We keep getting asked for a small vacuum suction cup, the 4 mm size, for pick-and-place robots that handle chips, little lenses, glass and lead frames. We'd sell it online, about 20,000 a year, mostly to people who fit it themselves. Returns on this sort of thing come from leaks, over-fiddly fitting and bits missing from the bag, so it has to survive a padded envelope and being tipped out on a bench. When it wears out, putting it right at the machine should be quick and cheap.

It has to lift 19 g with the face level at 60 kPa of vacuum, with a safety factor of four. The smallest parts offer a smooth patch 5.5 mm across, can lie 4 degrees off level, and may come out of an oven at 180 °C. Customers run small ejectors, around 5 litres a minute. The port is M5 x 0.8, 6H, with 4.5 mm of full thread, a flat seat 8.5 mm across and a countersink of up to 5.5 mm. Ports can be only 9 mm apart, so keep it within 8 mm across, and don't count on getting a tool in from the side. It should reach no more than 6.5 mm below the port face and weigh under 1.5 g, because some heads carry dozens. Fitting it should take an ordinary hand tool at most.

I'd like the whole thing in the bag for about €1.80. We have our usual mill and lathe shop, plus outside firms for sheet metal, plastic and rubber moulding, casting, springs, plating and printing, and the normal seal and fastener distributors. Pick whatever suits.

# The design

## What 19 g asks of a 4 mm cup

The lift with its safety factor is 0.019 x 9.81 x 4 = 0.75 N. At 60 kPa that needs 12.4 mm² of suction area, a circle 3.98 mm across. So the 4.0 mm must be measured at the inner edge of the sealing land, not at the outside of the lip. It gives 12.6 mm² and 0.75 N. Moulded 0.1 mm smaller, the pad would hold only 0.72 N, 4 percent short. So the edge is drawn at 4.1 mm, and the moulder must hold it to ±0.1 mm: the smallest pad still has its 4.0 mm, and the largest, at 4.2 mm, pulls with 0.83 N.

The holding force is tiny. The large load comes from fitting. I set the tightening torque at 0.9 to 1.1 N m. At the top of that range an M5 stud pulls with about 1.1 / (0.2 x 0.005) = 1,100 N. The metal is sized by the spanner hand, the rubber by the work.

## Fitting it between neighbours 9 mm apart

| Choice | Option | At the brief's limits | Result |
|---|---|---|---|
| Grip for the tool | Outside hexagon, 7 mm across flats | 8.1 mm over corners; limit 8 | Lost |
| | Outside hexagon, 6 mm | 0.25 mm of seat left beyond a 5.5 mm countersink | Lost |
| | Two flats on a flange 2.5 mm high | Reach 7.0 mm, about 1.6 g, needs side access | Lost |
| | Hexagon socket from below | Adds no height or width | Chosen |
| Soft end | Rubber bonded to the metal | Wear scraps the metal and breaks the port seal; rubber covers the socket | Lost |
| | Separate pad snapped over a head | Pulls off by hand; the metal stays put | Chosen |
| Lip form | Bellows | One fold of two 0.5 mm walls and a 0.5 mm gap takes the reach to 7.0 mm | Lost |
| | Short flat skirt on a waist | Reach 5.5 mm | Chosen |
| Port seal | Solid rubber or nylon washer | Rubber squeezes out under 1,100 N; nylon creeps at 180 °C | Lost |
| | Thin steel ring with bonded rubber | Steel takes the clamping, rubber seals | Chosen |

The cup is therefore an adapter, a gasket and a pad on one centre line, with body, flange and gasket all 7.0 mm across.

## A lip that finds a slanted part

The lip is 4.8 mm outside, which leaves 0.35 mm a side on a 5.5 mm patch for placing error and for the lip's spread under vacuum. The land between 4.1 and 4.8 mm, 0.35 mm wide, seals. Behind it is a recess 0.5 mm deep, whose floor limits how far the skirt can flatten.

A part 4 degrees off level puts one edge of the lip 4.8 x sin 4° = 0.33 mm above the other. The skirt is meant to take this by bending at a waist 3.7 mm across. The wall there, down to the 1.5 mm air hole, is 1.1 mm thick.

The heat rules out nitrile, which stops near 110 °C. Fluororubber would bear it, but costs more and is hard to get this soft. I take silicone of 40 Shore A, good to 200 °C.

## Holding a pad 4 mm high without glue

The adapter ends in a head 5.1 mm across behind a neck of 4.3 mm. The pad's entry is moulded at 4.0 mm, so on the neck it stays stretched by 7.5 percent. That stretch is the air seal. The head overlaps the fitted collar by 0.4 mm a side.

To get on, the entry must open by 27.5 percent. A 3.7 mm nose enters it unstretched, and a cone of 30 degrees a side spreads it. The pad's mouth is a 45 degree funnel from 5.2 mm, wider than the head.

The thinnest wall round the head lies beside the nose, at 0.49 mm. It has about 6.0 mm² of section, so the largest pad's 0.83 N gives 0.14 MPa, which is little for silicone.

The stretched collar bulges: √(3.5² + 2.15² − 2.0²) = 3.59 mm radius, or 7.2 mm across.

## Tightening from below, through the head

The socket takes a 2.5 mm ISO 2936 key and is 3.5 mm deep, through head, neck and flange. At 1.1 N m:

- **Flats:** 1,100 / (6 x 0.61 x 3.4 x 0.42) = 210 MPa, against a yield of about 310 for the brass.
- **Neck:** with the bore taken over the hexagon's corners and all the torque in the neck, 1,100 x 2.15 / 26.3 = 90 MPa of shear.
- **Stud:** the least section runs from the pilot's corner to the thread relief, 2π x 1.64 x 0.73 = 7.5 mm², so 1,100 N gives 147 MPa of tension.

The stud stands 4.0 mm above the flange and enters the port by 3.5 mm, 1.0 mm short of the end of the full thread.

## Keeping the port tight and the gasket in the bag

A parallel thread doesn't seal, so the gasket must. Its steel core is 6.9 mm outside. Against a port with the full 5.5 mm countersink it bears on 13.6 mm², at 1,100 / 13.6 = 81 MPa. A 0.05 mm film of rubber on each face does the sealing. The film is fluororubber, so that the gasket bears the same heat as the pad.

The gasket's 4.7 mm rubber bore opens over the 5.0 mm thread and closes on a 4.8 mm spigot. That is meant to keep it on when the bag is tipped out. The spigot is 0.4 mm high under a 0.5 mm gasket, so it stays clear of the port face.

## How each piece is made at 20,000 a year

| Piece | Material | Process | What that asks of the shape |
|---|---|---|---|
| Adapter | C360 brass, nickel plated | Turned from bar in two set-ups, socket broached, tumbled | Relief for the threading insert; pilot 0.3 mm deeper than the socket for chips |
| Pad | Black silicone, 40 Shore A | Compression moulded in a three-plate mould | Plates part at the top edge and the lip's outer edge, so no flash crosses the land |
| Gasket | 304 stainless core, bonded fluororubber | Bought | Seat and spigot suit its 7 x 0.5 mm size |

The price aim settles brass over stainless steel: it cuts much faster, and dry indoor air doesn't call for stainless. Nickel keeps it from tarnishing. The price also favours a plate mould over tooling for injected liquid silicone.

Stud, spigot and sealing face are cut in one chucking, which keeps the face square to the thread. The pad comes off its mould pin by stretching its 4.0 mm entry over the 5.0 mm pocket form, 25 percent.

## The air path

There are no cables, hoses or sensors in the cup. Air runs straight through the pad, the socket and the stud, nowhere narrower than 1.5 mm. At 5 litres a minute that is 83,300 / 1.77 = 47 m/s, a velocity pressure of about 1.3 kPa out of 60. A 1.0 mm bore would cost about 6.8 kPa.

## Bag to machine, and changing a worn pad

1. We push the gasket onto the stud and pack the pad in its own pocket, away from the metal.
2. The customer screws in the adapter with its gasket, pad off, and tightens it to 0.9 to 1.1 N m.
3. They wet the pad's entry with isopropanol and push it on from under the shoulder, not by the lip, until its top meets the flange all round. Then it dries. Isopropanol catches fire easily, so the cup must be cool and hot parts away.

A worn pad pulls off by hand. Between cups 9 mm apart there is no room for fingers, so there the pad goes on and comes off with tweezers. The adapter and its seal aren't touched.

## Check against the brief

| Target | Verdict |
|---|---|
| 19 g, factor four, at 60 kPa | Met: 0.754 N against 0.746 N with the land's inner edge at its smallest, 4.0 mm |
| 5.5 mm patch | Met at rest: lip 4.8 mm; its spread under vacuum to be tested |
| 4 degrees off level | To be tested; meant for 5 |
| Chips, lenses, glass, lead frames | Not shown: plain silicone can leave traces and hold static; both to be tested, and the grade changed if they harm the parts |
| Parts at 180 °C | Met by the rubbers' 200 °C rating; clamping and the stretched collar's seal after hot cycles to be tested |
| 5 litres a minute | Met: about 1.3 kPa of velocity pressure at open flow; a sealed part stops the flow, so the 60 kPa reaches the cup |
| M5 port | Met: 3.5 mm entered of 4.5; 7.0 mm gasket on the 8.5 mm seat, its core 0.7 mm a side past the countersink |
| 8 mm across, ports 9 mm apart | Met: 7.2 mm fitted, 1.8 mm between cups |
| 6.5 mm reach | Met: 5.5 mm |
| Under 1.5 g | Met: 1.1 g, estimated from volumes |
| Ordinary hand tool, no side access | Met for the adapter: 2.5 mm key from below. Missed for the pad, which also needs isopropanol; handling it with tweezers in the 1.8 mm between close cups, and tightening by feel, to be tested |
| Quick, cheap renewal | Only the pad is replaced; time to be tested, pad price to be quoted |
| Leaks and the post | To be tested; the spigot is meant to hold the gasket |
| €1.80 | Not costed; quotes for all pieces, the packing and any added sleeve or key are needed before release; served by brass, the plate mould and a bought gasket |

The first three weak spots stay open; the last is a limit of use, as the brief asks for the 19 g only with the face level:

- **Fitting dry:** the pad may not seat without wetting. I estimate 2 N to pull it off while wet and 5 N when dry, both to be tested. The brief allows only a hand tool, so before release the 5.1 mm head must become narrower, until trials show that the pad seats dry. The pad will then pull off more easily, so the trials must also show that it stays on against the full 0.83 N of suction. The model still has the 5.1 mm head.
- **Pushing on the lip:** this crushes it against the nose, so the leaflet in the bag shows the pad held under its shoulder. If buyers in fitting trials still push there, a sleeve that bears on the shoulder must be added.
- **Over-tightening:** nothing stops it. The socket's flats reach yield at about 1.6 N m, so the torque goes on the bag. But a plain key doesn't show it, so a torque-limiting key must be packed, unless trials by feel stay within 0.9 to 1.1 N m.
- **Upright faces:** with the suction face vertical, allow half the payload.

design.py (build123d, millimetres) builds the pieces and their assembly, and ends with product, the parts list, where each made piece names the folder of its shop programs. Its other words: bodies: what moves as one, the first standing still; joins: how the copies of a body hold; joints: a tree, each at 0 in the pose drawn; order: each copy with the way it comes from, and how far; show: about six seconds of the product at work; stands: false if it is held, hung or bolted down; mounted: what a wall, door or bench holds; part_of: the larger machine; limbs: a latch, tab or flap that bends as part of its piece; carries: the load of its use; yearly: how many are made in a year; spec: the ratings, loads, sizes and flows of such a product; tools: tool points with their payload.

FILE: design.py
"""Flat silicone vacuum pad, 4 mm, on an M5 adapter with its gasket."""
from math import asin, degrees, pi, radians, tan

from build123d import *


BODY_D = 7.0  # pad, flange and gasket are flush
AIR_D = 1.5  # the stud's bore

# Pad, outside
PAD_H = 4.0
LIP_D = 4.8
WAIST_D = 3.0  # where the cones of skirt and shoulder meet; the blend leaves 3.7
WAIST_Z = 0.8
WAIST_R = 0.5
SHOULDER_ANGLE = 30  # underside of the body
SHOULDER_R = 1.0

# Pad, inside
SUCTION_D = 4.1  # inner edge of the sealing land
SUCTION_TOL = 0.1  # each way: the smallest pad still has the 4.0 that 19 g needs
RECESS_H = 0.5
RECESS_ANGLE = 30
RECESS_R = 0.5
ENTRY_D = 4.0
FUNNEL_D = 5.2  # the entry's mouth, wider than the head
FUNNEL_ANGLE = 45
ENTRY_R = 0.3  # blends the funnel into the entry
GROOVE_GRIP = 0.1  # the groove is moulded so much smaller across than the head and its cone

# Adapter
THREAD_D = 5.0  # ISO 261 M5 x 0.8, for the robot's vacuum port
THREAD_PITCH = 0.8
STUD_H = 4.0  # short, as on M5 air fittings: 2.4 of full thread bears the tightening at a third of yield
STUD_CHAMFER = 0.54 * THREAD_PITCH  # 45 degrees, down to the minor diameter
# The threading insert must clear the flange, and the port must reach the gasket: the relief shows 0.7 above it
RELIEF_H = 1.5 * THREAD_PITCH
RELIEF_FLAT = 1.25 * THREAD_PITCH
RELIEF_D = 4.0  # clears the port's minor diameter
SPIGOT_D = 4.8  # centres the gasket on its seat
SPIGOT_H = 0.4  # stays under the port's face
SPIGOT_CHAMFER = 0.1
FLANGE_H = 1.0
NECK_D = 4.3
NECK_H = 1.0
NECK_R = 0.1  # root blends
HEAD_D = 5.1  # its flat back keeps the pad against 2 N while wet and 5 N when dry
HEAD_H = 1.5
HEAD_R = 0.2
NOSE_D = 3.7  # enters the unstretched collar and centres it
NOSE_ANGLE = 30  # a side: the cone spreads the collar
KEY_AF = 2.5  # ISO 2936 hexagon key
KEY_PLAY = 0.04
SOCKET_DEPTH = 3.5  # through head, neck and flange: the flats bear 1.1 N m at 0.7 of yield
MOUTH_D = 3.0  # lead-in for broach and key
MOUTH_ANGLE = 90
PILOT_D = 2.55  # leaves the flats nearly whole
PILOT_DEPTH = 3.8  # leaves room for the broach's chips
DRILL_ANGLE = 118

# Gasket: a steel core bears the clamping; the rubber bonded round it seals on both faces and forms a lip in the bore
GASKET_H = 0.5
GASKET_SKIN = 0.05  # the stud's 1100 N squeeze it by about a sixth
GASKET_BORE = 4.7
GASKET_CHAMFER = 0.15  # lead-in on both sides of the lip
CORE_BORE = 5.3  # ISO 273 fine clearance for M5

# At work
VACUUM_KPA = 60
SAFETY = 4  # with the suction face level
NECK_TILT = 5  # degrees each way
LIP_STROKE = 0.3

SHOULDER_Z = WAIST_Z + (BODY_D - WAIST_D) / 2 * tan(radians(SHOULDER_ANGLE))
RECESS_FLOOR_D = SUCTION_D - 2 * RECESS_H / tan(radians(RECESS_ANGLE))
GROOVE_Z = PAD_H - NECK_H - HEAD_H
FUNNEL_Z = PAD_H - (FUNNEL_D - ENTRY_D) / 2 / tan(radians(FUNNEL_ANGLE))
SOCKET_AF = KEY_AF + KEY_PLAY
GASKET_Z = PAD_H + FLANGE_H
HEIGHT = PAD_H + FLANGE_H + STUD_H
LIP_BEND = degrees(asin(LIP_STROKE / (LIP_D / 2)))
HOLD_N = VACUUM_KPA / 1000 * pi * (SUCTION_D - SUCTION_TOL)**2 / 4  # smallest pad: 0.75 N, which lifts 19 g with the safety factor
PULL_N = VACUUM_KPA / 1000 * pi * (SUCTION_D + SUCTION_TOL)**2 / 4  # largest pad: 0.83 N, which its collar must bear

# Heights on the adapter, from the face of its head
CONE_Z = (HEAD_D - NOSE_D) / 2 / tan(radians(NOSE_ANGLE))
FLANGE_Z = HEAD_H + NECK_H
SEAT_Z = FLANGE_Z + FLANGE_H
SPIGOT_Z = SEAT_Z + SPIGOT_H
THREAD_Z = SEAT_Z + RELIEF_H
ADAPTER_H = SEAT_Z + STUD_H


def corners_at(sketch, *points):
    """The corners of a half section that lie at the given (radius, height) points."""
    return [sketch.vertices().sort_by_distance((r, z, 0))[0] for r, z in points]


def make_adapter():
    with BuildPart() as adapter:
        # Coned head, neck, flange, spigot, relief and stud
        with BuildSketch(Plane.XZ) as section:
            with BuildLine():
                Polyline(
                    (0, 0), (NOSE_D / 2, 0), (HEAD_D / 2, CONE_Z), (HEAD_D / 2, HEAD_H),
                    (NECK_D / 2, HEAD_H), (NECK_D / 2, FLANGE_Z),
                    (BODY_D / 2, FLANGE_Z), (BODY_D / 2, SEAT_Z),
                    (SPIGOT_D / 2, SEAT_Z), (SPIGOT_D / 2, SPIGOT_Z),
                    (RELIEF_D / 2, SPIGOT_Z), (RELIEF_D / 2, SEAT_Z + RELIEF_FLAT),
                    (THREAD_D / 2, THREAD_Z), (THREAD_D / 2, ADAPTER_H), (0, ADAPTER_H),
                    close=True,
                )
            make_face()
            fillet(corners_at(section, (NOSE_D / 2, 0), (HEAD_D / 2, CONE_Z), (HEAD_D / 2, HEAD_H)), HEAD_R)
            fillet(corners_at(section, (NECK_D / 2, HEAD_H), (NECK_D / 2, FLANGE_Z)), NECK_R)
            chamfer(corners_at(section, (SPIGOT_D / 2, SPIGOT_Z)), SPIGOT_CHAMFER)
            chamfer(corners_at(section, (THREAD_D / 2, ADAPTER_H)), STUD_CHAMFER)
        revolve(axis=Axis.Z)

        # Air bore, and the socket's countersunk pilot with its drill point
        with Locations(Plane.YX):
            Hole(AIR_D / 2)
            CounterSinkHole(PILOT_D / 2, MOUTH_D / 2, PILOT_DEPTH, counter_sink_angle=MOUTH_ANGLE)
        with Locations((0, 0, PILOT_DEPTH)):
            point_h = PILOT_D / 2 / tan(radians(DRILL_ANGLE / 2))
            Cone(PILOT_D / 2, 0, point_h, align=(Align.CENTER, Align.CENTER, Align.MIN), mode=Mode.SUBTRACT)

        # Hexagon socket
        with BuildSketch():
            RegularPolygon(SOCKET_AF / 2, 6, major_radius=False)
        extrude(amount=SOCKET_DEPTH, mode=Mode.SUBTRACT)
    return adapter.part


def make_pad():
    collar_z = GROOVE_Z + HEAD_H
    groove = [((d - GROOVE_GRIP) / 2, GROOVE_Z + z) for d, z in ((NOSE_D, 0), (HEAD_D, CONE_Z), (HEAD_D, HEAD_H))]
    with BuildPart() as pad:
        # Skirt, waist, shoulder and body
        with BuildSketch(Plane.XZ) as outside:
            with BuildLine():
                Polyline(
                    (0, 0), (LIP_D / 2, 0), (WAIST_D / 2, WAIST_Z),
                    (BODY_D / 2, SHOULDER_Z), (BODY_D / 2, PAD_H), (0, PAD_H),
                    close=True,
                )
            make_face()
            fillet(corners_at(outside, (WAIST_D / 2, WAIST_Z)), WAIST_R)
            fillet(corners_at(outside, (BODY_D / 2, SHOULDER_Z)), SHOULDER_R)
        revolve(axis=Axis.Z)

        # Suction recess, air hole, groove for the head, and the funnelled entry through the collar
        with BuildSketch(Plane.XZ) as inside:
            with BuildLine():
                Polyline(
                    (0, 0), (SUCTION_D / 2, 0), (RECESS_FLOOR_D / 2, RECESS_H),
                    (AIR_D / 2, RECESS_H), (AIR_D / 2, GROOVE_Z),
                    *groove,
                    (ENTRY_D / 2, collar_z), (ENTRY_D / 2, FUNNEL_Z), (FUNNEL_D / 2, PAD_H), (0, PAD_H),
                    close=True,
                )
            make_face()
            fillet(corners_at(inside, (RECESS_FLOOR_D / 2, RECESS_H)), RECESS_R)
            fillet(corners_at(inside, *groove), HEAD_R)
            fillet(corners_at(inside, (ENTRY_D / 2, collar_z)), NECK_R)
            fillet(corners_at(inside, (ENTRY_D / 2, FUNNEL_Z)), ENTRY_R)
        revolve(axis=Axis.Z, mode=Mode.SUBTRACT)
    return pad.part


def make_gasket_core():
    with BuildPart() as core:
        with BuildSketch(Plane.XY.offset(GASKET_SKIN)):
            Circle(BODY_D / 2 - GASKET_SKIN)
            Circle(CORE_BORE / 2, mode=Mode.SUBTRACT)
        extrude(amount=GASKET_H - 2 * GASKET_SKIN)
    return core.part


def make_gasket():
    core = make_gasket_core()
    with BuildPart() as gasket:
        with BuildSketch():
            Circle(BODY_D / 2)
            Circle(GASKET_BORE / 2, mode=Mode.SUBTRACT)
        extrude(amount=GASKET_H)
        chamfer(gasket.edges().filter_by(GeomType.CIRCLE).group_by(SortBy.RADIUS)[0], GASKET_CHAMFER)
        add(core, mode=Mode.SUBTRACT)
    return gasket.part


if __name__ == "__main__":
    assembly = Compound(children=[
        Location((0, 0, GROOVE_Z)) * make_adapter(),  # Adapter-1
        Location((0, 0, GASKET_Z)) * make_gasket(),  # Gasket-1
        Location((0, 0, GASKET_Z)) * make_gasket_core(),  # Gasket core-1
        Location((0, 0, 0)) * make_pad(),  # Pad-1
    ])

GASKET = "M5 port gasket 7 x 0.5, stainless steel ring with bonded FKM"

# The cup is passive: the robot's ejector and valve work it through the bore, so it has no drives, cables or boards.
product = {
    "name": "Flat vacuum pad, 4 mm, with M5 adapter",
    "yearly": 20000,
    "part_of": "pick-and-place robot",
    "stands": False,
    "mounted": ["Gasket-1", "Adapter-1"],  # the robot's port holds the stud and clamps the gasket
    "pieces": {
        "Adapter": {
            "folder": "adapter", "material": "brass C360", "finish": "nickel",
            "threads": [{"male": True, "d": THREAD_D, "pitch": THREAD_PITCH, "from": [0, 0, ADAPTER_H], "to": [0, 0, THREAD_Z]}],
        },
        # 40 Shore A, 0 to 200 C. Drawn as moulded; stretched on the adapter, its collar swells to 7.2
        "Pad": {"folder": "pad", "material": "silicone", "finish": "black rubber"},
        # One bought gasket, as its rubber and its steel. FKM bears the pad's 200 C
        "Gasket": {"bought": GASKET, "material": "rubber FKM", "finish": "#a5a5a5 rubber", "grams": 0.008},
        "Gasket core": {"bought": GASKET, "material": "stainless steel 304", "finish": "stainless steel", "grams": 0.048},
    },
    # All pieces go into the robot's port and travel with it as one; only the rubber lip moves
    "bodies": {"cup": ["Adapter-1", "Gasket-1", "Gasket core-1", "Pad-1"]},
    "joins": [["Pad-1", "Adapter-1", "snap"]],
    "joints": [],
    "limbs": [
        {"name": name, "of": "Pad-1", "box": [[x0, -BODY_D / 2, -LIP_STROKE], [x0 + BODY_D / 2, BODY_D / 2, WAIST_Z]],
         "at": [0, 0, 0], "axis": [0, way, 0], "range": [-NECK_TILT, LIP_BEND]}
        for name, x0, way in (("Pad-left lip", -BODY_D / 2, 1), ("Pad-right lip", 0, -1))
    ],
    "tools": [{"on": "Pad-1", "at": [0, 0, 0], "payload_kg": round(HOLD_N / SAFETY / 9.81, 3)}],
    "carries": [{"on": ["Pad-1"], "newtons": round(PULL_N, 2)}],
    "order": [
        {"put": ["Adapter-1"]},
        {"put": ["Gasket-1", "Gasket core-1"], "from": [0, 0, 1], "travel": HEIGHT},
        # The pad covers the socket, so it is off while the adapter is tightened to 0.9 to 1.1 N m. Its entry is wetted
        # with isopropanol, which dries off; then 2 N under its shoulder push it home, with no load on the lip. Dry, it may not seat
        {"put": ["Pad-1"], "from": [0, 0, -1], "travel": HEIGHT},
    ],
    "show": [
        {"move": {"Pad-left lip": NECK_TILT, "Pad-right lip": -NECK_TILT}, "seconds": 0.9},
        {"move": {"Pad-left lip": -NECK_TILT, "Pad-right lip": NECK_TILT}, "seconds": 1.4},
        {"move": {"Pad-left lip": 0, "Pad-right lip": 0}, "seconds": 0.7},
        {"move": {"Pad-left lip": LIP_BEND, "Pad-right lip": LIP_BEND}, "seconds": 0.8},
        {"move": {"Pad-left lip": LIP_BEND, "Pad-right lip": LIP_BEND}, "seconds": 1.4},
        {"move": {"Pad-left lip": 0, "Pad-right lip": 0}, "seconds": 0.8},
    ],
    "spec": {
        "size": [BODY_D, BODY_D, HEIGHT],
        "grams": 1.1,
        "mates": [["Adapter-1", "M5"]],
        "flows": [{"of": "air", "bar": -VACUUM_KPA / 100, "in": [0, 0, WAIST_Z], "out": [0, 0, HEIGHT - STUD_CHAMFER], "bore": AIR_D}],
    },
}
